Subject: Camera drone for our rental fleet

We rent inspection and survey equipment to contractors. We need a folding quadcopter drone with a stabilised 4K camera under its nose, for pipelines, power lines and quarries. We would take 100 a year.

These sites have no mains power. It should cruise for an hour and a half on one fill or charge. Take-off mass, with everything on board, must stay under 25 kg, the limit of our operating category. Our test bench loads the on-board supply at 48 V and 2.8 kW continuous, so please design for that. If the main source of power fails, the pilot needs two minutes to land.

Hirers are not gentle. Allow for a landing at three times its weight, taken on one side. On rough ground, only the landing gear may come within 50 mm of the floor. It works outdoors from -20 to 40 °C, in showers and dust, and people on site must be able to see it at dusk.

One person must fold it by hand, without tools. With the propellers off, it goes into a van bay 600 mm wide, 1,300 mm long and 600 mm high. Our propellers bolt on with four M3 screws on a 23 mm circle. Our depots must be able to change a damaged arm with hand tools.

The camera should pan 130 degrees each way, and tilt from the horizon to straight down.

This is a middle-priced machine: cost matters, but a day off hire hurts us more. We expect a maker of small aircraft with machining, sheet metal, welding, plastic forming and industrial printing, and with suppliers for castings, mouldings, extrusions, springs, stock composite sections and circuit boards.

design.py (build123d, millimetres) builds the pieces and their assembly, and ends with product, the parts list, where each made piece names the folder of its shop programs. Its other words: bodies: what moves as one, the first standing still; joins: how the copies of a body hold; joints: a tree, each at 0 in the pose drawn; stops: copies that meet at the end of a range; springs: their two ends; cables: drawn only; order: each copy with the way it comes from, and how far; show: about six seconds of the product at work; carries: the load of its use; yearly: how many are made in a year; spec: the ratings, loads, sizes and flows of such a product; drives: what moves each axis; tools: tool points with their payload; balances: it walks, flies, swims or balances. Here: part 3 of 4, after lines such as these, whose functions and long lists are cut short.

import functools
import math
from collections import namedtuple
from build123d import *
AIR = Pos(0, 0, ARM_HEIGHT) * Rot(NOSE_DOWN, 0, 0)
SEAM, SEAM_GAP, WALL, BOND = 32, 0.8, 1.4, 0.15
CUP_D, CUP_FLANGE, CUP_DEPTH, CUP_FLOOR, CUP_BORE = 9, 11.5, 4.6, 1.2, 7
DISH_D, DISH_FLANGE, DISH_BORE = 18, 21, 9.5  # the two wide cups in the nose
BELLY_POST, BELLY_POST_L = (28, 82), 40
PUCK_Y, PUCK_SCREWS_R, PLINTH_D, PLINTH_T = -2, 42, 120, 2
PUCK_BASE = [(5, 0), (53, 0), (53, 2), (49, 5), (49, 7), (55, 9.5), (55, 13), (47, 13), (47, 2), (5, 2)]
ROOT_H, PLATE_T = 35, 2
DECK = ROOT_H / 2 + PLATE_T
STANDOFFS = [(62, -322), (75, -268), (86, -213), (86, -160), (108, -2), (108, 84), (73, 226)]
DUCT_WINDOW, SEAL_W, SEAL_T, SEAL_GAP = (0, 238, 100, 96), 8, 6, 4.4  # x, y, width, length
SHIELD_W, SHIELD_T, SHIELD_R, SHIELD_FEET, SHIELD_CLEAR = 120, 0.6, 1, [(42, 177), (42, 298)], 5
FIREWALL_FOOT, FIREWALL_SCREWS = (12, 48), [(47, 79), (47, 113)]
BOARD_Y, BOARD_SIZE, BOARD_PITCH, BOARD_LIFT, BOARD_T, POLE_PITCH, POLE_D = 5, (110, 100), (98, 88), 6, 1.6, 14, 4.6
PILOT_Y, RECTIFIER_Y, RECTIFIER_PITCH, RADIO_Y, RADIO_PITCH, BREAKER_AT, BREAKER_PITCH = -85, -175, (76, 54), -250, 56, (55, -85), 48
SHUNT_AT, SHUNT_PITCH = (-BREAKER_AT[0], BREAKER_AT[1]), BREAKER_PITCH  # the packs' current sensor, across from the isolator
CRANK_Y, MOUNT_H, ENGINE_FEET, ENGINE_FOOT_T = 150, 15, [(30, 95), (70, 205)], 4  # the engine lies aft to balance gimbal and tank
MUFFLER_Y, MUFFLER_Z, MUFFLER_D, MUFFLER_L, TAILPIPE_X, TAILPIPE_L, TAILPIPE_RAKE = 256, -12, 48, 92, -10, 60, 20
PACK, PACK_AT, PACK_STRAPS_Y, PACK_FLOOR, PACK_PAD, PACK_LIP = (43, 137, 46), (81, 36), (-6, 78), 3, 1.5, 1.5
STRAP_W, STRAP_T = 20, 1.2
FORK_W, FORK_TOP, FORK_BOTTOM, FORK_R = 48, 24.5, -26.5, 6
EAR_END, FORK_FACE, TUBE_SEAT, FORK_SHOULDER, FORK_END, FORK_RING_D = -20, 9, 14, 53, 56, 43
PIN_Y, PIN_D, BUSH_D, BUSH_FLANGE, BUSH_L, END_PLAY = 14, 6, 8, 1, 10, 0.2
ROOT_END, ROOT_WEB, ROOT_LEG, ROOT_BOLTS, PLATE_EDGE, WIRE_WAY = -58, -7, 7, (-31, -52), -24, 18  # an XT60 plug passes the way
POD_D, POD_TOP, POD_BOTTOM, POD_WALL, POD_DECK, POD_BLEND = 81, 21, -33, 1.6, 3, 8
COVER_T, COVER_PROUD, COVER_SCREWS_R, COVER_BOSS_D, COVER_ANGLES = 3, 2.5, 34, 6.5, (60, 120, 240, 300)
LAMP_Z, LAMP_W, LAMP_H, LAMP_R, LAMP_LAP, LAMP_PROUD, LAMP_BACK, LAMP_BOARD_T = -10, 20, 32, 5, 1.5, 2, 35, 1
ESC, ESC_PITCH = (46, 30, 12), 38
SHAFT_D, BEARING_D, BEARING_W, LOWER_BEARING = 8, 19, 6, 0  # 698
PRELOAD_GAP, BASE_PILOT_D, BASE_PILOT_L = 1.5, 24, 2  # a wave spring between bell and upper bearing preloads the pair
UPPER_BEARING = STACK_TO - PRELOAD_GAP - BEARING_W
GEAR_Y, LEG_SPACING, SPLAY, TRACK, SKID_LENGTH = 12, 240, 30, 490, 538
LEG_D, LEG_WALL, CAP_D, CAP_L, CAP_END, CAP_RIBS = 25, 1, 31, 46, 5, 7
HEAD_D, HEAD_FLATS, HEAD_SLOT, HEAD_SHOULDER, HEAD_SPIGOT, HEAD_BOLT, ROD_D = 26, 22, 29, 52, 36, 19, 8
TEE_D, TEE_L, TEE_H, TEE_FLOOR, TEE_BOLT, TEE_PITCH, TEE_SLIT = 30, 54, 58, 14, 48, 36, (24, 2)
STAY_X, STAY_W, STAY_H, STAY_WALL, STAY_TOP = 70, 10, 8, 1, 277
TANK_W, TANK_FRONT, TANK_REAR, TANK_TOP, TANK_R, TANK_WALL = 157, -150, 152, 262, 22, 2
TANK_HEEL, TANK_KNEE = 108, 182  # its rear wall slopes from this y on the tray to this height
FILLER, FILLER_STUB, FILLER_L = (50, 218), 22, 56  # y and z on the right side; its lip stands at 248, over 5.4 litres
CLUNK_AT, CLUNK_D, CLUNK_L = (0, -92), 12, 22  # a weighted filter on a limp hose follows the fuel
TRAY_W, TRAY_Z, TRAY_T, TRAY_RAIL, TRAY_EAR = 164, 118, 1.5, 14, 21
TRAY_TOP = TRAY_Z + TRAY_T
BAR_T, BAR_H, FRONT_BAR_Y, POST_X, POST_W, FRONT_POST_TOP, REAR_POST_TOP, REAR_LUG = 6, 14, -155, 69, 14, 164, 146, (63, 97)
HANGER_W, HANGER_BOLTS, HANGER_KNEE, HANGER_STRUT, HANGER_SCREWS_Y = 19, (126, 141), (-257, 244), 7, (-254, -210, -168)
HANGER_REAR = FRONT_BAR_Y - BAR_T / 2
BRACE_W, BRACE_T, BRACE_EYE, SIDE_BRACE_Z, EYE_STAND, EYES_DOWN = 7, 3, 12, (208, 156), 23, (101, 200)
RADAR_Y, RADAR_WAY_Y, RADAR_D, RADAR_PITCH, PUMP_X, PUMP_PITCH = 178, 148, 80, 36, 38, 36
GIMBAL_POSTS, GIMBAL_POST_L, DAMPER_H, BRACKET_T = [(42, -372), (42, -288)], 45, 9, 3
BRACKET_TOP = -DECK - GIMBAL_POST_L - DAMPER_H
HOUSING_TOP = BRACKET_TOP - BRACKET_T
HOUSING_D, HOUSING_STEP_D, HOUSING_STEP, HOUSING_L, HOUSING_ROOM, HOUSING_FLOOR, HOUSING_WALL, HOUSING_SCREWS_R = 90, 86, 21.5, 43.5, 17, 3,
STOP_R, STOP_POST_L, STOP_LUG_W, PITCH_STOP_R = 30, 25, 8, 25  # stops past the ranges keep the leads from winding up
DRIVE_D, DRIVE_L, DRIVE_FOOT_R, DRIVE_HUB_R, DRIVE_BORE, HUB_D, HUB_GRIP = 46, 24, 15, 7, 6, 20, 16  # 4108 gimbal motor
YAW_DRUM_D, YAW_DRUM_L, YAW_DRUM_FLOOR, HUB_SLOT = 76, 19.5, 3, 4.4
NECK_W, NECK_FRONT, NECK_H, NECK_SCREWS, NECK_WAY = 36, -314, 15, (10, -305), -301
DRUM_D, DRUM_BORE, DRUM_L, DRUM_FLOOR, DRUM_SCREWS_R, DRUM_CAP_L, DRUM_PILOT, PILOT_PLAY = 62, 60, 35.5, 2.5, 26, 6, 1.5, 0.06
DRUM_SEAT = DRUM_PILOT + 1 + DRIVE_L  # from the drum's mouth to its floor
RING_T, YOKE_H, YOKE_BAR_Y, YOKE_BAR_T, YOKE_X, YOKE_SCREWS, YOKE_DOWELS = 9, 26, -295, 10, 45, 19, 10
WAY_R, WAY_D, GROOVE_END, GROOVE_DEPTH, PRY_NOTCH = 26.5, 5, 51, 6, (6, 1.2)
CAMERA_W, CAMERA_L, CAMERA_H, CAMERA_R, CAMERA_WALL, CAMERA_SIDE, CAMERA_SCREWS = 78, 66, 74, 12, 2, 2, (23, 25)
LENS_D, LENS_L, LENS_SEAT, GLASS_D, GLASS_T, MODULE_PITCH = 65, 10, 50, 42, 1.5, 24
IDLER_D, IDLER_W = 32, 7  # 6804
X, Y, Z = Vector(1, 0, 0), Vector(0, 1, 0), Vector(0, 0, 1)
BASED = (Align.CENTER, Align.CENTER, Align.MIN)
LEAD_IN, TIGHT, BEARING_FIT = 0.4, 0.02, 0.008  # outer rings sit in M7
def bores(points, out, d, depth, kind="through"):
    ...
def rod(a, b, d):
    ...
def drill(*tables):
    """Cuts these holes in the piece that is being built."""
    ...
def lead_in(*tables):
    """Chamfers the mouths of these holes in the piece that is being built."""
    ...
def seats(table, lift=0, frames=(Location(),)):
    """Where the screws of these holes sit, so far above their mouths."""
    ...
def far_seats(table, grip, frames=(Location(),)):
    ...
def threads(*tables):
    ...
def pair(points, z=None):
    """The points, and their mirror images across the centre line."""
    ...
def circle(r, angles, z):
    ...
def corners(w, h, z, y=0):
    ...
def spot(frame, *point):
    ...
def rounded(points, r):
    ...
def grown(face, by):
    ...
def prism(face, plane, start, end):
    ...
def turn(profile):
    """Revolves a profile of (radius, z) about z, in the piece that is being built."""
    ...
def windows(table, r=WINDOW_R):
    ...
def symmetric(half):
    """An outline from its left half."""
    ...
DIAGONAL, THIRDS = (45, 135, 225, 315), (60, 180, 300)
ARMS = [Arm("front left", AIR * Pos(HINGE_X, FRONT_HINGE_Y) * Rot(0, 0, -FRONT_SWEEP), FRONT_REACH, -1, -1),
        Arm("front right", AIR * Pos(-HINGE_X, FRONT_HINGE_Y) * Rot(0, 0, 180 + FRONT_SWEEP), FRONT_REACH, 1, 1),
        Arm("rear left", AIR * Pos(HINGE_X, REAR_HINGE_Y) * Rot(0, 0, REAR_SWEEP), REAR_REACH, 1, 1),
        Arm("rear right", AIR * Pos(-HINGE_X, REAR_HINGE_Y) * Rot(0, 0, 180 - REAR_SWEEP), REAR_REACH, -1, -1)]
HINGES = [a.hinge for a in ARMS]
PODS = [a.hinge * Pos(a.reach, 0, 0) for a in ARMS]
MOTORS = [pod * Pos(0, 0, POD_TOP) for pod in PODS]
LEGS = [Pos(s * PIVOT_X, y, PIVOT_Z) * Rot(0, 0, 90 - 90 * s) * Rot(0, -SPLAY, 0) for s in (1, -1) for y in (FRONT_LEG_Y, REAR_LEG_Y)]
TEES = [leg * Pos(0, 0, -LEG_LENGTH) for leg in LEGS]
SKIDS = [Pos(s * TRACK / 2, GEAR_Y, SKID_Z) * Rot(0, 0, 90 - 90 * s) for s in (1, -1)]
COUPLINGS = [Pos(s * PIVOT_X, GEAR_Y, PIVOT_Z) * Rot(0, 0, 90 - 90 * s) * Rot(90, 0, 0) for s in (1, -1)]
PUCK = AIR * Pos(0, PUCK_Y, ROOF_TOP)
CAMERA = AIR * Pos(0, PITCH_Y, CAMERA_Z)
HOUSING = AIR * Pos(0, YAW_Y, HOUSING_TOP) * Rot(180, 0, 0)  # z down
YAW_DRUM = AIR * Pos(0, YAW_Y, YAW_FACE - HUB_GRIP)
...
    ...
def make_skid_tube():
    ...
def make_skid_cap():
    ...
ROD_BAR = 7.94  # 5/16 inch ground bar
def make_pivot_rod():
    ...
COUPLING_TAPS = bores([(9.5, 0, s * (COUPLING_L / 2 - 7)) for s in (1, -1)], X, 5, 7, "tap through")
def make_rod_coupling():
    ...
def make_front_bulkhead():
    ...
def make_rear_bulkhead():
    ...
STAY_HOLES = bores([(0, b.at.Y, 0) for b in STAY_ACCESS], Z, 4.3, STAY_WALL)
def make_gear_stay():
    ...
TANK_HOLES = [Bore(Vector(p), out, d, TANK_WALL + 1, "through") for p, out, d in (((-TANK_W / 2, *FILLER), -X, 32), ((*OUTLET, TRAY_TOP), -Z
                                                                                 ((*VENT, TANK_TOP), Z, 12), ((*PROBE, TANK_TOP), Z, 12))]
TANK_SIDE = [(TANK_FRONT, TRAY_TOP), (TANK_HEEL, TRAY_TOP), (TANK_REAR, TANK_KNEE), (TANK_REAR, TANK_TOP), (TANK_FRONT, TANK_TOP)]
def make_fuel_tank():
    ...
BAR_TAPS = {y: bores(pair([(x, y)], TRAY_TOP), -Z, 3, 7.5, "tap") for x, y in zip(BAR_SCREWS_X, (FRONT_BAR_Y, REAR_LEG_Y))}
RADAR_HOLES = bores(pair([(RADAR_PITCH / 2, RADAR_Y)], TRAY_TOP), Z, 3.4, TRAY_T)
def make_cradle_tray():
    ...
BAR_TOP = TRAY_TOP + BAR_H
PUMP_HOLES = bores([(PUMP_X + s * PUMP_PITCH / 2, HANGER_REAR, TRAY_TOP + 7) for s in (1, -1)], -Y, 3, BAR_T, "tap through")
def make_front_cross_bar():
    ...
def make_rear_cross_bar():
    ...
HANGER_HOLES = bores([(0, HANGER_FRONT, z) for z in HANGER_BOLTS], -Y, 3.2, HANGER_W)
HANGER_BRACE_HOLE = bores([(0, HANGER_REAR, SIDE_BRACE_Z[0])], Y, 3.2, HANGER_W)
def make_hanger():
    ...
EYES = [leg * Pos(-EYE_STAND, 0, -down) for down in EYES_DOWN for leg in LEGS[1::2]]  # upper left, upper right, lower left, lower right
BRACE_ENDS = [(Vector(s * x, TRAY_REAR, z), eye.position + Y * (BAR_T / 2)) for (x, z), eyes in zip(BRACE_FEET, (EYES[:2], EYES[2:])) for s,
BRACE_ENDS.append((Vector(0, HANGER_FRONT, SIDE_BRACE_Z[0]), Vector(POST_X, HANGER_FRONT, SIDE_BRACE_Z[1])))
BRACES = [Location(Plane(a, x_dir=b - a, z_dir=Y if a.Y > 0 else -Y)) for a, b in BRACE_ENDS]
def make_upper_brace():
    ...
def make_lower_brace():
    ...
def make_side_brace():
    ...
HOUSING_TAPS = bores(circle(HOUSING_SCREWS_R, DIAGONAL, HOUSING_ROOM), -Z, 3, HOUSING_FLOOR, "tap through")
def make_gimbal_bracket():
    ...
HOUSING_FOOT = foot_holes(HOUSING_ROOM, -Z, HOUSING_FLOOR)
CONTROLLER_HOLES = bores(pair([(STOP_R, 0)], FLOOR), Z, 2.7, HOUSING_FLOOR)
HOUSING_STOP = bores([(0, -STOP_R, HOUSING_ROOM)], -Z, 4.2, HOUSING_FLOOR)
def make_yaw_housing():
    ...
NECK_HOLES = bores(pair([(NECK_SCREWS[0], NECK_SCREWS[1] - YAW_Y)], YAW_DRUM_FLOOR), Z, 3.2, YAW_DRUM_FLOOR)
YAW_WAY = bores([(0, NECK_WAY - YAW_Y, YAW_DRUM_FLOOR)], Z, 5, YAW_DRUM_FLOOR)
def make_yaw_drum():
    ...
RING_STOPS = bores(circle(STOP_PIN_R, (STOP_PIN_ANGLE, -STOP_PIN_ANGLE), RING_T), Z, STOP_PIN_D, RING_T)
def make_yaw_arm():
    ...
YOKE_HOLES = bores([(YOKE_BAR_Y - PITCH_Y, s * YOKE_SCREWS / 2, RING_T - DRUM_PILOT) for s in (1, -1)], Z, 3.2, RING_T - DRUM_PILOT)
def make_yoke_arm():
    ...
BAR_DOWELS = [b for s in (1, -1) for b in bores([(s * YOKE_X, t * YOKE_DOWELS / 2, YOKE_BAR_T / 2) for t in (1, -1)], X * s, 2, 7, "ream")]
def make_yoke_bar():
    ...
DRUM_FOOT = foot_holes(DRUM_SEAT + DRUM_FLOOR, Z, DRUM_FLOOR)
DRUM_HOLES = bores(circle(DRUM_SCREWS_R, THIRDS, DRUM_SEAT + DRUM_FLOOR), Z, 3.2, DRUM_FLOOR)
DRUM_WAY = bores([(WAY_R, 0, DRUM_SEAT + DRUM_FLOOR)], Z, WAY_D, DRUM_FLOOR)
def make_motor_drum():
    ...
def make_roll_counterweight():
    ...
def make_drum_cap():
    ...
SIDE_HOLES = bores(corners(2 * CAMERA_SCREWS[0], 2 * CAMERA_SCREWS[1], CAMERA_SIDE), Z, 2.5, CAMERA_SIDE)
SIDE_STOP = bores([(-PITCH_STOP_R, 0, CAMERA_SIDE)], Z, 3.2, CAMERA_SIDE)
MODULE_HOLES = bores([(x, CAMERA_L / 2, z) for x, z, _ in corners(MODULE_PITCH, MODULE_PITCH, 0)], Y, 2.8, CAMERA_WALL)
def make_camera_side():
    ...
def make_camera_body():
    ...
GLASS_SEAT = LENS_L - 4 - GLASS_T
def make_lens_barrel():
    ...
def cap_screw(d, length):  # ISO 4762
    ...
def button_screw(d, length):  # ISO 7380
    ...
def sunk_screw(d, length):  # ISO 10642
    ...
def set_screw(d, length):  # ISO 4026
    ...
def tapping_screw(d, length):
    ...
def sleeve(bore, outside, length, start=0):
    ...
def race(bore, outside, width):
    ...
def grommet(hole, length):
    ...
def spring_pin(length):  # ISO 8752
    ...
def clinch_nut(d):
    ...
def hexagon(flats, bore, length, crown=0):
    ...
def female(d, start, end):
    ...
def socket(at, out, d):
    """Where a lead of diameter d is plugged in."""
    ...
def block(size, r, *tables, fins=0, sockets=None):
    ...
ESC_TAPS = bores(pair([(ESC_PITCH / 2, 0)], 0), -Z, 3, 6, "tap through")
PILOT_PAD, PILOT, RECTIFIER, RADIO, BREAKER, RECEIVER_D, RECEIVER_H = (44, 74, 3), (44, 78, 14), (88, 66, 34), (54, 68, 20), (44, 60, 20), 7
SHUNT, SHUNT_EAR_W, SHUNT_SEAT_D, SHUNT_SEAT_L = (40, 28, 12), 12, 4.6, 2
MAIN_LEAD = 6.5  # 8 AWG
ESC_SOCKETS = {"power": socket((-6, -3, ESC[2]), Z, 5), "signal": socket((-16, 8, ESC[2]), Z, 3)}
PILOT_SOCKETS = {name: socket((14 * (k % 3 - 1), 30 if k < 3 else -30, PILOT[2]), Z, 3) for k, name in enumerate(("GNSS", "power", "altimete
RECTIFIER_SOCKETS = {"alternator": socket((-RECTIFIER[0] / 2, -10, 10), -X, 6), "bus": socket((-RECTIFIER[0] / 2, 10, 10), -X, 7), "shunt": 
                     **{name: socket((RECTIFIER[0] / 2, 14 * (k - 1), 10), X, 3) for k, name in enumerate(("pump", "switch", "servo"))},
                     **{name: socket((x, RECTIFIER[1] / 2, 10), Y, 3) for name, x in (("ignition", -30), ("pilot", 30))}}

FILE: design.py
RADIO_SOCKETS = {"pilot": socket((RADIO[0] / 2, 18, 8), X, 3), "power": socket((RADIO[0] / 2, 0, 8), X, 3), "video": socket((-RADIO[0] / 2, -20, 8), -X, 2)}
BREAKER_SOCKETS = {"pack": socket((12, 8, BREAKER[2]), Z, MAIN_LEAD), "bus": socket((-12, 8, BREAKER[2]), Z, MAIN_LEAD), "switch": socket((BREAKER[0] / 2, 10, 12), X, 2)}
SHUNT_SOCKETS = {"pack": socket((-12, 8, SHUNT[2]), Z, MAIN_LEAD), "bus": socket((12, 8, SHUNT[2]), Z, MAIN_LEAD), "signal": socket((12, -SHUNT[1] / 2, 7), -Y, 3)}
SHUNT_SEATS = bores([(x, y, -SHUNT_SEAT_L) for x, y, _ in SHUNT_FEET], -Z, SHUNT_SEAT_D, SHUNT_SEAT_L, "flat")
CYLINDER_Z, CYLINDER_D, CYLINDER_BORE, CASE_TOP, ALTERNATOR_STACK, FAN_D, FAN_EYE, FOOT_Z = 53, 48, 42, 78, 23, 112, 76, DECK + MOUNT_H
ROTOR_WEB = CASE_TOP + 6 + ALTERNATOR_STACK
FAN_TOP = ROTOR_WEB + 16
HOOD_W, HOOD_FRONT, HOOD_REAR, HOOD_T = 86, 37.5, 112, 1  # over the cylinder, from the crank
EXHAUST_PORT, SPARK_PLUG = Vector(0, CRANK_Y + 72, 24), Pos(0, CRANK_Y + 97, CYLINDER_Z + 7) * Rot(-40, 0, 0)
ENGINE_HOLES = bores(pair(ENGINE_FEET, FOOT_Z + ENGINE_FOOT_T), Z, 4.5, ENGINE_FOOT_T)


def cased(size, feet, sockets, fins=0):
    """A unit that is screwed down from above, through recesses in its case."""
    return block(size, 4, bores([(x, y, size[2]) for x, y, _ in feet], Z, 7.5, size[2] - BOX_FOOT_T, "flat"), bores(feet, -Z, 3.4, BOX_FOOT_T), fins=fins, sockets=sockets)


def slide_switch(knob):
    """Its knob stands out toward +x; the two switches' knobs differ to the touch."""
    with BuildPart() as switch:
        add(block(SWITCH, 1))
        add(prism(windows([(0, SWITCH[2] / 2, *knob)])[0], Plane.YZ, 0, SWITCH[0] / 2 + 2.5))
    return switch.part


def make_flight_controller():
    with BuildPart() as unit:
        add(block(PILOT, 4, sockets=PILOT_SOCKETS))
        with Locations((0, 0, PILOT[2])):
            Box(38, 38, 20, align=BASED)
        chamfer(unit.edges().group_by(Axis.Z)[-1], 2)
    return unit.part


def make_current_sensor():
    """A potted shunt with its amplifier; its two ears sit over their standoffs."""
    with BuildPart() as sensor:
        with BuildSketch(Plane.XY.offset(-SHUNT_SEAT_L)):
            SlotCenterToCenter(SHUNT_PITCH, SHUNT_EAR_W, rotation=90)
        extrude(amount=SHUNT_SEAT_L + BOX_FOOT_T)
        add(block(SHUNT, 3, sockets=SHUNT_SOCKETS))
        drill(SHUNT_SEATS, bores(SHUNT_FEET, -Z, 3.4, BOX_FOOT_T))
        lead_in(SHUNT_SEATS)
    return sensor.part


def engine_core():
    """Back plate, cylinder, spark plug and plug cap."""
    return [rod((0, CRANK_Y, CASE_TOP - 2), (0, CRANK_Y, CASE_TOP), FAN_D), rod((0, CRANK_Y + 25, CYLINDER_Z), (0, CRANK_Y + 99, CYLINDER_Z), CYLINDER_D),
            SPARK_PLUG * rod((0, 0, 0), Z * 14, 13), SPARK_PLUG * rod(Z * 14, Z * 38, 18)]


def make_engine():
    with BuildPart() as engine:
        with BuildSketch(Plane.XY.offset(FOOT_Z)):
            (fx, fy), (rx, ry), hood = *ENGINE_FEET, HOOD_W / 2 + 3
            add(rounded(symmetric([(fx + 11, fy - 11), (fx + 11, CRANK_Y - 30), (56, CRANK_Y - 24), (56, ry - 28), (rx + 11, ry - 11), (rx + 11, ry + 11), (hood, ry + 11),
                                   (hood, CRANK_Y + HOOD_FRONT - 3)]), 5))
        extrude(amount=ENGINE_FOOT_T)
        add([*engine_core(), rod((0, CRANK_Y, 27), (0, CRANK_Y, CASE_TOP), 72), rod(EXHAUST_PORT, (0, EXHAUST_PORT.Y, CYLINDER_Z), 24)])  # crankcase and exhaust port
        add([rod((0, CRANK_Y, CASE_TOP), (0, CRANK_Y, CASE_TOP + 4), 30), rod((0, CRANK_Y, CASE_TOP + 4), (0, CRANK_Y, CASE_TOP + 4 + ALTERNATOR_STACK), 84)])  # the alternator's stator
        with BuildSketch(*(Plane.XZ.offset(-CRANK_Y - 43 - 7 * k) for k in range(9))):
            with Locations((0, CYLINDER_Z)):
                RectangleRounded(80, 49, 10)
        extrude(amount=2.2)
        with Locations((0, CRANK_Y - 48, CYLINDER_Z + 6)):
            Box(34, 32, 34)  # carburettor
        add([rod((0, CRANK_Y, 30), (0, CRANK_Y, FAN_TOP), 12.1), rod((0, CRANK_Y, 41), (0, CRANK_Y, 65), 56), rod((0, CRANK_Y + 20, CYLINDER_Z), (0, CRANK_Y + 90, CYLINDER_Z), CYLINDER_BORE)], mode=Mode.SUBTRACT)
        drill(ENGINE_HOLES)
    return engine.part


def make_flywheel():
    """The crankshaft, with the alternator's outer rotor and the cooling fan."""
    with BuildPart() as rotor:
        rim, web = CASE_TOP + 3, ROTOR_WEB
        turn([(0, 30.1), (6, 30.1), (6, 44), (25, 44), (25, 50), (6, 50), (6, 56), (25, 56), (25, 62), (6, 62), (6, web), (42.6, web), (42.6, rim), (49, rim), (49, web + 3), (0, web + 3)])
        with Locations((0, 0, web + 3)):
            with PolarLocations(38, 12):
                Box(20, 1.6, 9, align=BASED, rotation=(0, 0, 25))
    return rotor.part


def fan_cowl(inset):
    """A drum round the fan, and a hood from it down over the cylinder."""
    r, top, foot, front, rear = FAN_D / 2 - inset, FAN_TOP - inset, DECK + SEAL_GAP, HOOD_FRONT + inset, HOOD_REAR - inset
    with BuildPart() as cowl:
        turn([(0, CASE_TOP), (r, CASE_TOP), (r, top - 7), (r - 7, top), (0, top)])
        add(prism(rounded([(front, foot), (rear, foot), (rear, CASE_TOP + 4 - inset), (front, top - 8)], 0), Plane.YZ, inset - HOOD_W / 2, HOOD_W / 2 - inset))
    return cowl.part

def make_fan_cover():
    from_crank = Pos(0, -CRANK_Y, 0)
    with BuildPart() as cover:
        add([fan_cowl(0), from_crank * prism(grown(windows([DUCT_WINDOW])[0], SEAL_W), Plane.XY, DECK + SEAL_GAP, DECK + SEAL_GAP + 2)])  # its flange lies on the duct seal
        add([fan_cowl(HOOD_T), *(from_crank * solid for solid in engine_core())], mode=Mode.SUBTRACT)
        with BuildSketch(Plane.XY.offset(FAN_TOP)):
            Circle(FAN_EYE / 2)
            with PolarLocations(0, 3):
                Rectangle(FAN_EYE, 3, mode=Mode.SUBTRACT)
        extrude(amount=-HOOD_T, mode=Mode.SUBTRACT)
    return cover.part


def make_duct_seal():
    window = windows([DUCT_WINDOW])[0]
    with BuildPart() as seal:
        add(prism(grown(window, SEAL_W) - window, Plane.XY, DECK, DECK + SEAL_T))
    return seal.part


def make_muffler():
    start = Vector(TAILPIPE_X, MUFFLER_Y, MUFFLER_Z)
    tail = start, start + spot(Rot(TAILPIPE_RAKE, 0, 0), 0, 0, -TAILPIPE_L)
    with BuildPart() as muffler:
        with Locations((0, MUFFLER_Y, MUFFLER_Z)):
            Cylinder(MUFFLER_D / 2, MUFFLER_L, rotation=(0, 90, 0))
        fillet(muffler.edges().filter_by(GeomType.CIRCLE), 6)
        with BuildLine() as header:
            FilletPolyline(EXHAUST_PORT, (0, EXHAUST_PORT.Y, MUFFLER_Z + 8), (0, MUFFLER_Y - 12, MUFFLER_Z + 3), radius=12)
        with BuildSketch(Plane(EXHAUST_PORT, z_dir=-Z)):
            Circle(9)
        sweep(path=header.line)
        add(rod(*tail, 16))
        add([rod(*tail, 14), rod((6 - MUFFLER_L / 2, MUFFLER_Y, MUFFLER_Z), (MUFFLER_L / 2 - 6, MUFFLER_Y, MUFFLER_Z), MUFFLER_D - 3)], mode=Mode.SUBTRACT)
    return muffler.part


def make_air_filter():
    return turned([(0, 0), (22, 0), (22, 26), (19, 34), (12, 38), (0, 38)])


def loop(inside):
    """A strap round this outline, along z."""
    with BuildPart() as strap:
        add(prism(grown(inside, STRAP_T) - inside, Plane.XY, -STRAP_W / 2, STRAP_W / 2))
    return strap.part


def make_pack_strap():
    under = STRAP_T + 0.3 - PACK_FLOOR - PACK_PAD
    return loop(rounded([(s * PACK[0] / 2, z) for s, z in ((-1, under), (1, under), (1, PACK[2]), (-1, PACK[2]))], 0))


def make_tank_strap():
    outline = rounded([(TANK_FRONT, TRAY_Z), (TANK_HEEL, TRAY_Z), *TANK_SIDE[1:]], 0)
    return loop(outline.fillet_2d(TANK_R, outline.vertices().filter_by(lambda v: v.Y > TRAY_TOP + 1)))


def make_filler():
    knee, way = Z * FILLER_STUB, Vector(0, 1, 1).normalized()
    with BuildPart() as filler:
        turn([(0, -TANK_WALL - 3), (16, -TANK_WALL - 3), (16, 0), (21, 0), (21, 4), (16, 4), (16, FILLER_STUB), (0, FILLER_STUB)])
        add(Pos(knee) * Solid.make_sphere(17))
        add([rod(knee, knee + way * FILLER_L, 31), rod(knee + way * (FILLER_L - 12), knee + way * (FILLER_L + 4), 42)])
        add([rod(Z * -8, knee, 26), rod(knee, knee + way * FILLER_L, 25)], mode=Mode.SUBTRACT)
    return filler.part


def make_fuel_level_probe():
    tip = TRAY_TOP + TANK_WALL + 4 - TANK_TOP
    return turned([(0, tip), (4, tip), (4, -4), (6, -4), (6, 0), (11, 0), (11, 8), (9, 10), (0, 10)])


def make_fuel_clunk():
    with BuildPart() as clunk:
        with BuildSketch(Plane.XY.offset(-CLUNK_L / 2)):
            RegularPolygon(CLUNK_D / 2, 6, major_radius=False)
        extrude(amount=CLUNK_L - 5)
        Cylinder(2.5, CLUNK_L)
        Hole(1.5)
    return clunk.part


def hose_fitting(d, inside):
    """An elbow with a flange for a hole of d, with its barb along y."""
    with BuildPart() as fitting:
        turn([(0, -inside), (d / 2, -inside), (d / 2, 0), (d / 2 + 3, 0), (d / 2 + 3, 2.5), (4.5, 2.5), (4.5, 11), (0, 11)])
        add(rod((0, 0, 7), (0, 14, 7), 5))
        add([rod((0, 0, -inside), (0, 0, 8.8), 3.4), rod((0, 0, 7), (0, 14, 7), 3)], mode=Mode.SUBTRACT)
    return fitting.part


COCK_AT, PUMP_BOTTOM, PUMP_TOP = (PUMP_X, HANGER_REAR - 11), BAR_TOP + 2, BAR_TOP + 42
COCK_TAP = bores([(*COCK_AT, PUMP_BOTTOM)], -Z, 8, 7, "tap through")
COCK_BARB, COCK_TURN = Vector(-14, 0, -7), 45  # the barb's tip; it is turned forward, so that its hose curves round the hanger's foot


def make_fuel_pump():
    with BuildPart() as pump:
        with Locations((PUMP_X, HANGER_REAR - 6.5, PUMP_BOTTOM)):
            Box(40, 23, PUMP_TOP - PUMP_BOTTOM, align=BASED)
        chamfer(pump.edges().filter_by(Axis.Y).group_by(Axis.Z)[-1], 8)
        with Locations((PUMP_X, HANGER_REAR - 1.5, TRAY_TOP + 1)):
            with GridLocations(PUMP_PITCH, 1, 2, 1):
                Box(9, 3, PUMP_BOTTOM - TRAY_TOP + 8, align=BASED)  # two feet; the cock is screwed in between them
        with Locations((PUMP_X, HANGER_REAR - 18, PUMP_BOTTOM + 5)):
            with GridLocations(6, 1, 5, 1):
                Box(2.5, 4, 22, align=BASED, mode=Mode.SUBTRACT)
        drill(COCK_TAP, bores([b.at for b in PUMP_HOLES], Y, 3.4, 3))
    return pump.part


def make_fuel_cock():
    with BuildPart() as cock:
        turn([(0, -13), (5.5, -13), (5.5, 0), (4, 0), (4, 6), (0, 6)])
        add(rod(Z * COCK_BARB.Z, COCK_BARB, 5))
        with Locations((2, -7, -7)):
            Box(16, 4, 6)
    return cock.part


RADAR_TAPS = bores(pair([(RADAR_PITCH / 2, 0)], 0), Z, 3, 6, "tap through")


def make_radar_altimeter():
    return turned([(0, 0), (24, 0), (24, -23), (RADAR_D / 2 - 2, -23), (RADAR_D / 2, -25), (RADAR_D / 2, -51), (RADAR_D / 2 - 4, -55), (0, -55)], RADAR_TAPS)


def make_eye_bolt():  # DIN 444
    with BuildPart() as bolt:
        Cylinder(5, BAR_T, rotation=(90, 0, 0))
        add(rod(X * 3, X * 17, 4))
        add(rod(Y * -4, Y * 4, 4.1), mode=Mode.SUBTRACT)
    return bolt.part


def make_damper():
    with BuildPart() as damper:
        turn([(1.5, 0), (5, 0), (5, 1), (6.6, 2.8), (7, DAMPER_H / 2), (6.6, DAMPER_H - 2.8), (5, DAMPER_H - 1), (5, DAMPER_H), (1.5, DAMPER_H), (1.5, DAMPER_H + 6), (0, DAMPER_H + 6), (0, 4), (1.5, 4)])
    return damper.part


DRIVE_FOOT = bores(circle(DRIVE_FOOT_R, DIAGONAL, 0), -Z, 2.5, 4.5, "tap through")
DRIVE_WAY = bores([(0, 0, DRIVE_L)], Z, DRIVE_BORE, DRIVE_L)
DRIVE_HUB = bores(circle(DRIVE_HUB_R, DIAGONAL, DRIVE_L), Z, 2.5, 4.6, "tap through")


@functools.cache
def make_gimbal_stator():
    return turned([(5.05, 0), (DRIVE_D / 2, 0), (DRIVE_D / 2, 5), (12, 5), (12, 7), (20, 7), (20, 18), (5.05, 18)], DRIVE_FOOT)


@functools.cache
def make_gimbal_rotor():
    return turned([(DRIVE_BORE / 2, 1), (5, 1), (5, 18.1), (20.4, 18.1), (20.4, 5.5), (DRIVE_D / 2, 5.5), (DRIVE_D / 2, DRIVE_L), (DRIVE_BORE / 2, DRIVE_L)], DRIVE_HUB)


CONTROLLER_TAPS = bores(pair([(STOP_R, 0)], 0), -Z, 2.5, 5, "tap through")


def make_gimbal_controller():
    with BuildPart() as unit:
        turn([(5, 6), (33.5, 6), (33.5, 7.6), (5, 7.6)])
        with Locations(*pair([(STOP_R, 0)], 0)):
            Cylinder(2.6, 6, align=BASED)
        with Locations((0, 0, 7.6)):
            with PolarLocations(20, 4):
                Box(11, 11, 2, align=BASED)
        drill(CONTROLLER_TAPS)
    return unit.part


MODULE_TAPS = bores(corners(MODULE_PITCH, MODULE_PITCH, 0), -Z, 2.5, 5, "tap through")
MODULE_L = CAMERA_L - CAMERA_WALL + GLASS_SEAT - 1
MODULE_SOCKETS = {"gimbal": socket((16, 0, 13), X, 3), "sensor": socket((0, -16, 17), -Y, 1.5)}


def make_camera_module():
    with BuildPart() as module:
        add(block((32, 32, 26), 3, MODULE_TAPS, sockets=MODULE_SOCKETS))
        turn([(0, 26), (14, 26), (14, 44), (17, 46), (17, MODULE_L), (14.5, MODULE_L), (10, MODULE_L - 3), (7, MODULE_L - 3), (5, MODULE_L - 1.8), (0, MODULE_L - 1)])
    return module.part


# ---- Places of the small parts
def each(frames, *places):
    return [frame * place for frame in frames for place in places]


def at(points, flip=False):
    return [AIR * Pos(*p) * Rot(180 * flip, 0, 0) for p in points]


ON_AIR, ON_PUCK = [AIR], [PUCK]
PIN_PLACES = [a.hinge * Pos(0, a.hand * PIN_Y, FORK_BOTTOM) for a in ARMS]
LOCK_PLACES = [a.hinge * Pos(0, -a.hand * PIN_Y, 0) * Rot(0, 0, -90 * a.hand) for a in ARMS]
BUSHES = [a.hinge * Pos(0, s * a.hand * PIN_Y, z * ROOT_H / 2) * Rot(90 - 90 * z, 0, 0) for a in ARMS for z in (1, -1) for s in (1, -1)]  # the upper two, then the lower; pin, then lock
COVERS = each(PODS, Pos(0, 0, POD_BOTTOM - COVER_PROUD))
LAMP_BOARDS = each(PODS, Location(Plane((LAMP_BACK - LAMP_BOARD_T, 0, LAMP_Z), x_dir=Y, z_dir=X)))
BEARINGS = each(MOTORS, Pos(0, 0, LOWER_BEARING), Pos(0, 0, UPPER_BEARING))
CAPS = each(SKIDS, *(Rot(0, 0, turn_by) * Pos(0, SKID_LENGTH / 2, 0) * Rot(90, 0, 0) for turn_by in (0, 180)))
RODS = [Location(Plane(leg.position + Y * (s * HEAD_FLATS / 2), z_dir=Y * s)) for leg, s in zip(LEGS, (-1, 1, -1, 1))]
LEG_BOLTS = [Location(Plane(spot(leg, 0, 0, -HEAD_BOLT) + Y * (s * HEAD_FLATS / 2), z_dir=Y * s)) for leg, s in zip(LEGS, (-1, 1, -1, 1))]
STAYS = [Pos(s * STAY_X, GEAR_Y, STAY_TOP) for s in (1, -1)]
PACKS = at(pair([PACK_AT], DECK + PACK_FLOOR + PACK_PAD))
BOARD = AIR * Pos(0, BOARD_Y, BOARD_LIFT - DECK)
BRACKET = AIR * Pos(0, 0, HOUSING_TOP)
CRANK = AIR * Pos(0, CRANK_Y, 0)
MODULE = CAMERA * Pos(0, CAMERA_L / 2 - CAMERA_WALL, 0) * Rot(90, 0, 0)
IDLER = PITCH_RINGS[1] * Pos(0, 0, RING_T - IDLER_W)
FILLER_PLACE = Location(Plane(TANK_HOLES[0].at, x_dir=-Y, z_dir=-X))
OUTLET_PLACE, RETURN_PLACE = Pos(TANK_HOLES[1].at) * Rot(180, 0, 0), Pos(TANK_HOLES[2].at) * Rot(0, 0, 180)
VENT_PLACE, PROBE_PLACE = Pos(TANK_HOLES[3].at) * Rot(0, 0, 90), Pos(TANK_HOLES[4].at)
COCK_PLACE = Pos(COCK_TAP[0].at) * Rot(0, 0, COCK_TURN)
CLUNK_PLACE = Pos(*CLUNK_AT, TRAY_TOP + TANK_WALL + CLUNK_D / 2) * Rot(-90, 0, 0)
ESC_PLACES = each(COVERS, Pos(0, 0, COVER_T))
PILOT_PLACE, RECTIFIER_PLACE, RADIO_PLACE, BREAKER_PLACE, SHUNT_PLACE = at([(0, PILOT_Y, DECK + PILOT_PAD[2]), (0, RECTIFIER_Y, BOX_BASE), (0, RADIO_Y, BOX_BASE), (*BREAKER_AT, BOX_BASE), (*SHUNT_AT, BOX_BASE)])
BOARD_UP = Pos(0, 0, BOARD_T)

if __name__ == "__main__":
    root, fork, hinge_pin, lock_bolt, pod, cover, lens, lamp_board = (make() for make in (make_hinge_root, make_arm_fork, make_hinge_pin, make_lock_bolt, make_motor_pod, make_pod_cover,
                                                                                          make_lamp_lens, make_lamp_board))
    front_tube, rear_tube, motor_base, bell, shaft, stator, magnet_ring = (make() for make in (make_front_arm_tube, make_rear_arm_tube, make_motor_base, make_motor_bell, make_motor_shaft,
                                                                                              make_stator, make_magnet_ring))
    leg_head, collar, front_leg, rear_leg, tee, skid, skid_cap, pivot_rod, coupling, stay = (make() for make in (make_leg_head, make_leg_collar, make_front_leg_tube, make_rear_leg_tube, make_skid_tee,
                                                                                                                make_skid_tube, make_skid_cap, make_pivot_rod, make_rod_coupling, make_gear_stay))
    cup, upper_brace, lower_brace, eye_bolt, pack_strap, damper = (make() for make in (make_screw_cup, make_upper_brace, make_lower_brace, make_eye_bolt, make_pack_strap, make_damper))
    yoke_arm, drum, drum_cap, camera_side, battery_tray = (make() for make in (make_yoke_arm, make_motor_drum, make_drum_cap, make_camera_side, make_battery_tray))
    nut, esc, pack = hexagon(7, 4, 5, 1.8), block(ESC, 3, ESC_TAPS, fins=7, sockets=ESC_SOCKETS), block(PACK, 4)
    standoff, belly_post, gimbal_post = (hexagon(5.5, 3, length) for length in (ROOT_H, BELLY_POST_L, GIMBAL_POST_L))
    lock_slider, lock_spring, nose_cup = make_lock_slider(), make_lock_spring(), make_nose_cup()
    dowel = turned([(0, 0), (0.8, 0), (1, 0.2), (1, 11.8), (0.8, 12), (0, 12)])
    bush = turned([(PIN_D / 2, BUSH_FLANGE - BUSH_L), (BUSH_D / 2 + TIGHT, BUSH_FLANGE - BUSH_L), (BUSH_D / 2 + TIGHT, 0), (6, 0), (6, BUSH_FLANGE), (PIN_D / 2, BUSH_FLANGE)])
    rivet_nut = turned([(2, -9), (3, -9), (3, 0), (4.5, 0), (4.5, 1), (2, 1)])
    mount = turned([(0, -6), (2, -6), (2, 0), (10, 0), (10, 2), (8.5, MOUNT_H / 2), (10, MOUNT_H - 2), (10, MOUNT_H), (2, MOUNT_H), (2, MOUNT_H - 5), (0, MOUNT_H - 5)])
    assembly = Compound(children=[
        AIR * Pos(0, 0, -DECK) * make_lower_plate(),  # Lower plate-1
        AIR * Pos(0, 0, DECK - PLATE_T) * make_upper_plate(),  # Upper plate-1
        *[place * standoff for place in at(pair(STANDOFFS, -ROOT_H / 2))],  # Frame standoff
        *[place * button_screw(3, 8) for place in at(pair(STANDOFFS, -DECK), True)],  # Lower plate screw, thread lock
        *[place * button_screw(3, 8) for place in at(pair(STANDOFFS, DECK))],  # Upper plate screw, thread lock
        *[place * root for place in HINGES[:2]],  # Front hinge root
        *[place * root for place in HINGES[2:]],  # Rear hinge root
        *[place * bush for place in BUSHES],  # Hinge bush
        *[place * lock_bolt for place in LOCK_PLACES],  # Lock bolt
        *[place * lock_spring for place in each(LOCK_PLACES, Pos(0, 0, -BUSH_END))],  # Lock spring
        *[place * lock_slider for place in LOCK_PLACES],  # Lock slider
        *[place * cap_screw(3, 16) for place in seats(SLIDER_HOLE, 0, LOCK_PLACES)],  # Slider screw, thread lock
        *[place * grommet(WIRE_WAY, FORK_FACE - ROOT_WEB) for place in far_seats(ROOT_WAY, FORK_FACE - ROOT_WEB, HINGES)],  # Root grommet
        *[place * button_screw(4, 12) for taps in (ROOT_BOTTOM, ROOT_TOP) for place in seats(taps, PLATE_T, HINGES)],  # Root screw, thread lock
        AIR * make_nose_frame(),  # Nose frame-1
        *[place * cap_screw(4, 45) for place in seats(NOSE_BOLTS, PLATE_T, ON_AIR)],  # Nose bolt
        *[place * nut for place in far_seats(NOSE_BOLTS, ROOT_H + PLATE_T, ON_AIR)],  # Nose nut
        AIR * make_left_canopy_lug(),  # Left canopy lug-1
        AIR * make_right_canopy_lug(),  # Right canopy lug-1
        AIR * make_port_box(),  # Port box-1
        AIR * Pos(SWITCH_BACK + SWITCH[0] / 2, SWITCHES_Y[0], PORT_Z - SWITCH[2] / 2) * slide_switch((2.5, 7)),  # Engine switch-1
        AIR * Pos(SWITCH_BACK + SWITCH[0] / 2, SWITCHES_Y[1], PORT_Z - SWITCH[2] / 2) * slide_switch((5, 5)),  # Battery switch-1
        *[place * tapping_screw(2.9, 9.5) for place in at([(*p, DECK - PLATE_T) for p in DECK_SCREWS], True)],  # Deck screw
        *[place * sleeve(3, 4, 6, -6) for place in seats(BOSSES, 0, ON_AIR)],  # Shell insert
        *[place * belly_post for place in at(pair([BELLY_POST], -DECK - BELLY_POST_L))],  # Belly post
        *[place * button_screw(3, 8) for place in at(pair([BELLY_POST], PLATE_T - DECK))],  # Belly post screw, thread lock
        AIR * make_canopy(),  # Canopy-1
        AIR * make_belly_shell(),  # Belly shell-1
        AIR * make_front_panel(),  # Front panel-1
        AIR * make_left_louvre(),  # Left louvre-1
        AIR * make_right_louvre(),  # Right louvre-1
        AIR * make_nose_lap(),  # Nose lap-1
        AIR * make_left_front_lap(),  # Left front lap-1
        AIR * make_left_rear_lap(),  # Left rear lap-1
        AIR * make_right_lap(),  # Right lap-1
        AIR * make_tail_lap(),  # Tail lap-1
        *[place * cup for place in seats([b for b in CUPS if b.d < DISH_D], CUP_LIFT, ON_AIR)],  # Screw cup
        *[place * nose_cup for place in seats(DISHES, CUP_LIFT, ON_AIR)],  # Nose cup
        *[place * sleeve(3.2, 9, DISH_WASHER) for place in seats(DISHES, CUP_LIFT + CUP_FLOOR - CUP_DEPTH, ON_AIR)],  # Nose washer
        *[seats([b], CUP_LIFT + CUP_FLOOR - CUP_DEPTH + DISH_WASHER * (b.d == DISH_D), ON_AIR)[0] * button_screw(3, 6) for b in CUPS],  # Shell screw, nylon patch
        PUCK * make_gnss_plinth(),  # GNSS plinth-1
        PUCK * Pos(0, 0, PLINTH_T) * make_gnss_base(),  # GNSS base-1
        PUCK * Pos(0, 0, PLINTH_T) * make_gnss_cap(),  # GNSS cap-1
        PUCK * Pos(0, 0, PLINTH_T + PUCK_BASE[-1][1]) * turned([(0, 0), (RECEIVER_D / 2, 0), (RECEIVER_D / 2, RECEIVER_H - 2), (RECEIVER_D / 2 - 2, RECEIVER_H), (0, RECEIVER_H)]),  # GNSS receiver-1
        *[place * tapping_screw(2.9, 13) for place in seats(PUCK_SCREWS, WALL, ON_PUCK)],  # GNSS screw
        *[place * sleeve(3, 4.2, BOARD_LIFT) for place in at(BOARD_SPOTS)],  # Board standoff
        BOARD * make_power_board(),  # Power board-1
        *[place * button_screw(3, 6) for place in each([BOARD], *(Pos(p) for p in corners(*BOARD_PITCH, BOARD_T)))],  # Board screw, thread lock
        AIR * Pos(0, PILOT_Y, DECK) * block(PILOT_PAD, 3),  # Damping foam-1
        PILOT_PLACE * make_flight_controller(),  # Flight controller-1
        *[place * sleeve(3, 4.2, BOARD_LIFT) for place in at([(*p, DECK - PLATE_T) for p in BOX_SPOTS])],  # Avionics standoff
        RECTIFIER_PLACE * cased(RECTIFIER, RECTIFIER_FEET, RECTIFIER_SOCKETS, fins=11),  # Generator controller-1
        RADIO_PLACE * cased(RADIO, RADIO_FEET, RADIO_SOCKETS, fins=7),  # Radio link-1
        BREAKER_PLACE * cased(BREAKER, BREAKER_FEET, BREAKER_SOCKETS),  # Battery isolator and fuse-1
        SHUNT_PLACE * make_current_sensor(),  # Battery current sensor-1
        *[place * button_screw(3, 6) for place in at([(*p, BOX_BASE + BOX_FOOT_T) for p in BOX_SPOTS])],  # Avionics screw, nylon patch
        *[place * battery_tray for place in at(pair([PACK_AT], DECK))],  # Battery tray
        *[place * block((*PACK[:2], PACK_PAD), 4) for place in each(PACKS, Pos(0, 0, -PACK_PAD))],  # Battery pad
        *[place * pack for place in PACKS],  # Battery pack
        *[place * pack_strap for place in each(PACKS, *(Pos(0, y - PACK_AT[1], 0) * Rot(90, 0, 0) for y in PACK_STRAPS_Y))],  # Battery strap
        *[place * mount for place in at(pair(ENGINE_FEET, DECK))],  # Engine mount
        *[place * clinch_nut(4) for place in at(pair(ENGINE_FEET, DECK - PLATE_T), True)],  # Mount nut
        *[place * button_screw(4, 8) for place in seats(ENGINE_HOLES, 0, ON_AIR)],  # Engine screw, thread lock
        AIR * make_engine(),  # Engine-1
        CRANK * make_flywheel(),  # Flywheel-1
        CRANK * make_fan_cover(),  # Fan cover-1
        AIR * make_muffler(),  # Muffler-1
        CRANK * Pos(0, -64, CYLINDER_Z + 8) * Rot(90, 0, 0) * make_air_filter(),  # Air filter-1
        CRANK * Pos(46, 0, FOOT_Z + ENGINE_FOOT_T) * block((18, 40, 36), 2),  # Throttle servo-1
        CRANK * Pos(-46, 0, FOOT_Z + ENGINE_FOOT_T) * block((18, 46, 30), 4),  # Ignition coil-1
        AIR * make_heat_shield(),  # Heat shield-1
        *[place * clinch_nut(3) for place in at(pair(SHIELD_FEET, DECK))],  # Shield nut
        *[place * button_screw(3, 6) for place in seats(SHIELD_HOLES, 0, ON_AIR)],  # Shield screw, thread lock
        AIR * make_duct_seal(),  # Duct seal-1
        AIR * make_firewall(),  # Firewall-1
        *[place * clinch_nut(3) for place in at(pair(FIREWALL_SCREWS, DECK - PLATE_T), True)],  # Firewall nut
        *[place * button_screw(3, 6) for place in seats(FIREWALL_HOLES, 0, ON_AIR)],  # Firewall screw, thread lock
        *[place * fork for place in HINGES],  # Arm fork
        *[place * hinge_pin for place in PIN_PLACES],  # Hinge pin
        *[place * front_tube for place in HINGES[:2]],  # Front arm tube
        *[place * rear_tube for place in HINGES[2:]],  # Rear arm tube
        *[place * set_screw(5, 8) for place in seats(FORK_TAPS, -0.3, HINGES)],  # Fork set screw, thread lock
        *[place * pod for place in PODS],  # Motor pod
        *[place * set_screw(5, 8) for place in seats(POD_SCREW, 0, PODS)],  # Pod set screw, thread lock
        *[place * cover for place in COVERS],  # Pod cover
        *[place * sunk_screw(3, 8) for place in seats(COVER_HOLES, 0, COVERS)],  # Cover screw, thread lock
        *[place * esc for place in ESC_PLACES],  # Speed controller
        *[place * sunk_screw(3, 8) for place in seats(ESC_HOLES, 0, COVERS)],  # Speed controller screw, thread lock
        *[place * lens for place in PODS],  # Lamp lens
        *[place * lamp_board for place in LAMP_BOARDS],  # Lamp board
        *[place * motor_base for place in MOTORS],  # Motor base
        *[place * cap_screw(4, 8) for place in seats(MOTOR_FOOT, POD_DECK, MOTORS)],  # Motor screw, thread lock
        *[place * stator for place in MOTORS],  # Motor stator
        *[place * race(12, BEARING_D, BEARING_W) for place in BEARINGS],  # Motor bearing outer ring
        *[place * race(SHAFT_D, 11.96, BEARING_W) for place in BEARINGS],  # Motor bearing inner ring
        *[place * sleeve(8.5, 11.8, PRELOAD_GAP, UPPER_BEARING + BEARING_W) for place in MOTORS],  # Preload wave spring
        *[place * shaft for place in MOTORS],  # Motor shaft
        *[place * bell for place in MOTORS],  # Motor bell
        *[place * magnet_ring for place in MOTORS],  # Motor magnet rotor
        *[place * sleeve(5.3, 10, 1) for place in seats(SHAFT_TAP, 0, MOTORS)],  # Shaft washer
        *[place * button_screw(5, 8) for place in seats(SHAFT_TAP, 1, MOTORS)],  # Shaft screw, thread lock
        make_front_bulkhead(),  # Front bulkhead-1
        make_rear_bulkhead(),  # Rear bulkhead-1
        *[place * button_screw(4, 12) for taps in BULKHEAD_TAPS.values() for place in seats(taps, PLATE_T)],  # Bulkhead screw, thread lock
        *[place * stay for place in STAYS],  # Gear stay
        *[place * cap_screw(4, 8) for place in far_seats(STAY_HOLES, STAY_WALL, STAYS)],  # Stay screw, thread lock
        *[place * leg_head for place in LEGS],  # Leg head
        *[place * collar for place in LEGS],  # Leg collar

        *[place * cap_screw(3, 12) for place in seats(COLLAR_HOLES, 0, LEGS)],  # Collar screw, thread lock
        *[place * front_leg for place in LEGS[::2]],  # Front leg tube
        *[place * rear_leg for place in LEGS[1::2]],  # Rear leg tube
        *[place * tee for place in TEES],  # Skid tee
        *[place * cap_screw(4, 35) for place in seats(TEE_BOLT_HOLE, 0, TEES)],  # Tee bolt
        *[place * nut for place in far_seats(TEE_BOLT_HOLE, TEE_D, TEES)],  # Tee nut
        *[place * tapping_screw(2.9, 6.5) for place in seats(TEE_HOLES, 0, TEES)],  # Skid screw
        *[place * skid for place in SKIDS],  # Skid tube
        *[place * skid_cap for place in CAPS],  # Skid cap
        *[place * pivot_rod for place in RODS],  # Pivot rod
        *[place * sleeve(4.3, 12, 1) for place in RODS],  # Rod washer
        *[place * button_screw(4, 8) for place in each(RODS, Pos(0, 0, 1))],  # Rod screw, thread lock
        *[place * coupling for place in COUPLINGS],  # Rod coupling
        *[place * set_screw(5, 6) for place in seats(COUPLING_TAPS, ROD_BAR / 2 + 6 - 9.5, COUPLINGS)],  # Coupling set screw, thread lock
        *[place * button_screw(4, 30) for place in LEG_BOLTS],  # Leg bolt
        *[place * nut for place in each(LEG_BOLTS, Pos(0, 0, -HEAD_FLATS) * Rot(180, 0, 0))],  # Leg nut
        *[place * rivet_nut for place in each(EYES, Pos(EYE_STAND - LEG_D / 2, 0, 0) * Rot(0, -90, 0))],  # Rivet nut
        *[place * eye_bolt for place in EYES],  # Eye bolt
        *[place * hexagon(7, 4, 3.2) for place in each(EYES, Pos(EYE_STAND - LEG_D / 2 - 1, 0, 0) * Rot(0, -90, 0))],  # Eye jam nut
        *[place * upper_brace for place in BRACES[:2]],  # Upper brace
        *[place * lower_brace for place in BRACES[2:4]],  # Lower brace
        *[place * button_screw(4, 8) for place in each(BRACES[:4], Pos(0, 0, BRACE_T))],  # Brace screw, thread lock
        *[Location(Plane(end + Y * BRACE_T, z_dir=Y)) * button_screw(4, 16) for _, end in BRACE_ENDS[:4]],  # Eye screw
        *[Location(Plane(end - Y * BAR_T, z_dir=-Y)) * nut for _, end in BRACE_ENDS[:4]],  # Eye nut
        make_hanger(),  # Hanger-1
        *[place * button_screw(3, 10) for place in seats(HANGER_TAPS, PLATE_T)],  # Hanger screw, thread lock
        *[place * cap_screw(3, 25) for place in seats(HANGER_HOLES)],  # Hanger bolt, thread lock
        BRACES[4] * make_side_brace(),  # Side brace-1
        seats(HANGER_BRACE_HOLE)[0] * cap_screw(3, 30),  # Side brace screw-1
        BRACES[4] * Pos(0, 0, BRACE_T) * hexagon(5.5, 3, 4, 1.6),  # Side brace nut-1
        Location(Plane(BRACE_ENDS[4][1], z_dir=Y)) * sleeve(3.2, 7, HANGER_W),  # Brace spacer-1
        Location(Plane(BRACE_ENDS[4][1] - Y * BRACE_T, z_dir=-Y)) * cap_screw(3, 30),  # Spacer screw, thread lock-1
        make_cradle_tray(),  # Cradle tray-1
        make_front_cross_bar(),  # Front cross bar-1
        make_rear_cross_bar(),  # Rear cross bar-1
        *[place * button_screw(3, 8) for taps in BAR_TAPS.values() for place in seats(taps, TRAY_T)],  # Tray screw, thread lock
        make_fuel_tank(),  # Fuel tank-1
        Location(Plane.YZ) * make_tank_strap(),  # Tank strap-1
        FILLER_PLACE * make_filler(),  # Filler neck-1
        OUTLET_PLACE * hose_fitting(TANK_HOLES[1].d, 14),  # Tank outlet-1
        RETURN_PLACE * hose_fitting(TANK_HOLES[2].d, 6),  # Tank return-1
        VENT_PLACE * hose_fitting(TANK_HOLES[3].d, 8),  # Tank vent-1
        PROBE_PLACE * make_fuel_level_probe(),  # Fuel level probe-1
        CLUNK_PLACE * make_fuel_clunk(),  # Fuel clunk-1
        make_fuel_pump(),  # Fuel pump-1
        COCK_PLACE * make_fuel_cock(),  # Fuel cock-1
        *[place * button_screw(3, 8) for place in seats(PUMP_HOLES, 3)],  # Pump screw, thread lock
        Pos(0, RADAR_Y, TRAY_Z) * make_radar_altimeter(),  # Radar altimeter-1
        *[place * button_screw(3, 6) for place in seats(RADAR_HOLES)],  # Altimeter screw, nylon patch
        *[place * gimbal_post for place in at(pair(GIMBAL_POSTS, -DECK - GIMBAL_POST_L))],  # Gimbal post
        *[place * button_screw(3, 8) for place in at(pair(GIMBAL_POSTS, PLATE_T - DECK))],  # Gimbal post screw, thread lock
        *[place * damper for place in at(pair(GIMBAL_POSTS, BRACKET_TOP))],  # Gimbal damper
        *[place * button_screw(3, 6) for place in at(pair(GIMBAL_POSTS, HOUSING_TOP), True)],  # Damper screw, thread lock
        BRACKET * make_gimbal_bracket(),  # Gimbal bracket-1
        HOUSING * make_yaw_housing(),  # Yaw housing-1
        *[place * cap_screw(3, 25) for place in seats(HOUSING_TAPS, HOUSING_ROOM + BRACKET_T, [HOUSING])],  # Housing screw, thread lock
        HOUSING * Pos(0, 0, HOUSING_ROOM) * Rot(180, 0, 0) * make_gimbal_controller(),  # Gimbal controller-1
        *[place * button_screw(2.5, 6) for place in seats(CONTROLLER_HOLES, 0, [HOUSING])],  # Gimbal controller screw, thread lock
        *[place * sleeve(3.2, 5, HOUSING_ROOM) for place in seats(HOUSING_TAPS, 0, [HOUSING])],  # Housing spacer
        far_seats(HOUSING_STOP, HOUSING_FLOOR, [HOUSING])[0] * hexagon(7, 4, STOP_POST_L),  # Yaw stop post-1
        seats(HOUSING_STOP, 0, [HOUSING])[0] * button_screw(4, 12),  # Yaw stop screw, thread lock-1
        *[place * make_gimbal_stator() for place in DRIVES],  # Gimbal motor stator
        *[place * make_gimbal_rotor() for place in DRIVES],  # Gimbal motor rotor
        *[place * cap_screw(2.5, 6) for place in seats(HOUSING_FOOT, 0, [HOUSING]) + seats(DRUM_FOOT, 0, DRUMS)],  # Stator screw, thread lock
        DRUMS[2] * Pos(0, 0, DRUM_SEAT) * Rot(180, 0, 0) * make_roll_counterweight(),  # Roll counterweight-1
        *[place * cap_screw(2.5, 20) for place in seats(DRIVE_HUB, HUB_GRIP, DRIVES)],  # Hub screw, thread lock
        YAW_DRUM * make_yaw_drum(),  # Yaw drum-1
        ROLL_RING * make_yaw_arm(),  # Yaw arm-1
        *[place * cap_screw(3, 8) for place in seats(NECK_HOLES, 0, [YAW_DRUM])],  # Neck screw, thread lock
        *[place * drum for place in DRUMS],  # Motor drum
        *[place * sleeve(3.2, 4.5, DRUM_SEAT - DRUM_PILOT) for place in far_seats(DRUM_HOLES, DRUM_FLOOR, DRUMS)],  # Drum spacer
        *[place * cap_screw(3, 35) for place in seats(DRUM_HOLES, 0, DRUMS)],  # Drum screw, thread lock
        *[place * grommet(WAY_D, DRUM_SEAT + DRUM_FLOOR - DRUM_PILOT) for place in seats(DRUM_WAY, 0, DRUMS[:2])],  # Drum grommet
        *[place * grommet(DRIVE_BORE, HUB_GRIP) for place in seats(DRIVE_WAY, HUB_GRIP, DRIVES[1:])],  # Hub grommet
        seats(YAW_WAY, 0, [YAW_DRUM])[0] * grommet(YAW_WAY[0].d, YAW_DRUM_FLOOR + NECK_H),  # Neck grommet-1
        *[place * drum_cap for place in each(DRUMS, Pos(0, 0, DRUM_L))],  # Drum cap
        YOKE_BAR * make_yoke_bar(),  # Yoke bar-1
        *[place * yoke_arm for place in PITCH_RINGS],  # Yoke arm
        *[place * button_screw(3, 14) for place in seats(YOKE_HOLES, 0, PITCH_RINGS)],  # Yoke screw, thread lock
        *[place * dowel for place in seats(BAR_DOWELS, -5, [YOKE_BAR])],  # Yoke dowel
        IDLER * race(24, IDLER_D, IDLER_W),  # Pitch bearing outer ring-1
        IDLER * race(HUB_D, 23.96, IDLER_W),  # Pitch bearing inner ring-1
        CAMERA * make_camera_body(),  # Camera body-1
        *[place * camera_side for place in CAMERA_SIDES],  # Camera side
        *[place * tapping_screw(2.2, 9.5) for place in seats(SIDE_HOLES, 0, CAMERA_SIDES)],  # Camera screw
        *[place * cap_screw(3, 8) for place in seats(SIDE_STOP, 0, CAMERA_SIDES)],  # Pitch stop screw
        *[place * hexagon(5.5, 3, 4, 1.6) for place in far_seats(SIDE_STOP, CAMERA_SIDE, CAMERA_SIDES)],  # Pitch stop nut
        *[place * spring_pin(12) for place in seats(RING_STOPS, 0, PITCH_RINGS[1:])],  # Pitch stop pin
        *[place * spring_pin(18) for place in seats(RING_STOPS, 0, [ROLL_RING])],  # Roll stop pin
        MODULE * make_camera_module(),  # Camera module-1
        *[place * button_screw(2.5, 6) for place in seats(MODULE_HOLES, 0, [CAMERA])],  # Module screw, thread lock
        CAMERA * Pos(0, 0, CAMERA_WALL - CAMERA_H / 2) * block((18, 14, 4), 1),  # Inertial sensor-1
        LENS * make_lens_barrel(),  # Lens barrel-1
        LENS * turned([(0, GLASS_SEAT), (GLASS_D / 2, GLASS_SEAT), (GLASS_D / 2, GLASS_SEAT + GLASS_T), (0, GLASS_SEAT + GLASS_T)]),  # Lens window-1
    ])


# ---- The product
WHITE, STEEL = "#f0f0f0 paint", "stainless steel"
BLACK, CHARCOAL, GRAPHITE, SLATE = (f"{colour} anodised" for colour in ("#161616", "#222222", "#303030", "#3a3a3a"))
ALU, HARD_ALU, SHEET_ALU, STAINLESS = "aluminium 6061-T6", "aluminium 7075-T6", "aluminium 5052-H32", "stainless steel 303"
MADE = [("PC-ABS", WHITE, "Canopy, Belly shell"), ("PC-ABS", "#e2e2e2 paint", "Front panel"), ("PA12", WHITE, "Left louvre, Right louvre, GNSS cap"),
        ("PA12", "black plastic", "Nose frame, Left canopy lug, Right canopy lug, Port box, Battery tray, GNSS base, Lens barrel, Lock slider"), ("PA12", "#303030 plastic", "Skid tee, Camera body"),
        ("PA12", "white plastic", "Nose lap, Left front lap, Left rear lap, Right lap, Tail lap"),
        ("silicone", "white plastic", "GNSS plinth"), ("PC", "clear", "Lamp lens"), ("rubber EPDM", "#2a2a2a rubber", "Skid cap"), ("HDPE", "#ececec plastic", "Fuel tank"),
        ("FR4", "green", "Power board"), ("FR4", "white", "Lamp board"), ("aluminium A356", WHITE, "Motor pod"), (ALU, WHITE, "Arm fork, Nose cup"), (ALU, BLACK, "Motor base, Motor bell, Pod cover, Screw cup"),
        (STAINLESS, STEEL, "Motor shaft, Roll counterweight"), ("stainless steel 420", STEEL, "Hinge pin, Lock bolt"), ("stainless steel 304", STEEL, "Lock spring, Firewall"),
        (SHEET_ALU, "aluminium", "Heat shield"), (SHEET_ALU, GRAPHITE, "Cradle tray"), (HARD_ALU, SLATE, "Pivot rod"),
        (HARD_ALU, CHARCOAL, "Lower plate, Upper plate, Gimbal bracket, Upper brace, Lower brace, Side brace"),
        (ALU, "#d0d0d0 anodised", "Rear hinge root"), (ALU, GRAPHITE, "Front hinge root, Front bulkhead, Rear bulkhead, Gear stay, Leg head, Leg collar, Rod coupling, Hanger, Front cross bar, Rear cross bar"),
        (ALU, SLATE, "Yaw housing, Yaw drum, Yaw arm, Motor drum, Drum cap, Yoke bar, Yoke arm, Camera side")]
FOLDERS = {"Front hinge root": "hinge_root", "Rear hinge root": "hinge_root"}  # one shape in two finishes
PLANNED = {"Arm fork": threads(FORK_THREADS, FORK_TAPS), "Hinge pin": PIN_THREAD}
STANDARD = {"ISO7380 M2.5x6": ["Gimbal controller screw, thread lock", "Module screw, thread lock"], "ISO7380 M3x6": ["Shell screw, nylon patch", "Board screw, thread lock", "Avionics screw, nylon patch", "Shield screw, thread lock", "Firewall screw, thread lock", "Altimeter screw, nylon patch", "Damper screw, thread lock"],
            "ISO7380 M3x8": ["Lower plate screw, thread lock", "Upper plate screw, thread lock", "Belly post screw, thread lock", "Tray screw, thread lock", "Pump screw, thread lock", "Gimbal post screw, thread lock"],
            "ISO7380 M3x10": ["Hanger screw, thread lock"], "ISO7380 M3x14": ["Yoke screw, thread lock"],
            "ISO7380 M4x8": ["Engine screw, thread lock", "Brace screw, thread lock"], "ISO7380 M4x12": ["Bulkhead screw, thread lock", "Root screw, thread lock", "Yaw stop screw, thread lock"], "ISO7380 M4x16": ["Eye screw"],
            "ISO7380 M4x30": ["Leg bolt"], "ISO7380 M5x8": ["Shaft screw, thread lock"], "ISO4762 M2.5x6": ["Stator screw, thread lock"], "ISO4762 M2.5x20": ["Hub screw, thread lock"], "ISO4762 M3x8": ["Neck screw, thread lock", "Pitch stop screw"],
            "ISO4762 M3x12": ["Collar screw, thread lock"], "ISO4762 M3x16": ["Slider screw, thread lock"], "ISO4762 M3x25": ["Hanger bolt, thread lock", "Housing screw, thread lock"], "ISO4762 M3x30": ["Side brace screw", "Spacer screw, thread lock"], "ISO10511 M3": ["Side brace nut", "Pitch stop nut"], "ISO4032 M4": ["Eye jam nut"],
            "ISO4762 M3x35": ["Drum screw, thread lock"], "ISO4762 M4x8": ["Motor screw, thread lock", "Stay screw, thread lock"], "ISO4762 M4x35": ["Tee bolt"], "ISO4762 M4x45": ["Nose bolt"],
            "ISO10642 M3x8": ["Cover screw, thread lock", "Speed controller screw, thread lock"], "ISO4026 M5x6": ["Coupling set screw, thread lock"], "ISO4026 M5x8": ["Fork set screw, thread lock", "Pod set screw, thread lock"],
            "ISO10511 M4": ["Nose nut", "Tee nut", "Leg nut", "Eye nut"], "TAPPING 2.2x9.5": ["Camera screw"], "TAPPING 2.9x6.5": ["Skid screw"], "TAPPING 2.9x9.5": ["Deck screw"],
            "TAPPING 2.9x13": ["GNSS screw"]}
BRIGHT = {"ISO7380 M4x8": ["Rod screw, thread lock"], "ISO7089 M5": ["Shaft washer"], "INSERT M3x6": ["Shell insert"], "STANDOFF M3x6": ["Board standoff", "Avionics standoff"],
          "CLINCH M3": ["Shield nut", "Firewall nut"], "CLINCH M4": ["Mount nut"], "ISO2338 2x12": ["Yoke dowel"],
          "BEARING 698": ["Motor bearing outer ring", "Motor bearing inner ring"], "BEARING 6804": ["Pitch bearing outer ring", "Pitch bearing inner ring"]}
GENERATOR, FRAMELESS = "hybrid generator set 48 V 2.8 kW: 45 cc fan-cooled two-stroke engine with brushless starter-generator motor", "frameless brushless outrunner motor 6213, 48 V 150 rpm/V"
GIMBAL_MOTOR = "brushless gimbal motor 4108, 12 V, hollow shaft, with two ball bearings and magnetic encoder"


def unit(name, material, finish, grams, *tapped):
    return {"bought": name, "material": material, "finish": finish, "grams": grams, **({"threads": list(tapped)} if tapped else {})}


def spacer(length):
    return unit(f"hexagon spacer M3x{length}, female both ends", ALU, BLACK, round(0.055 * length, 1), female(3, 0, 10), female(3, length, length - 10))
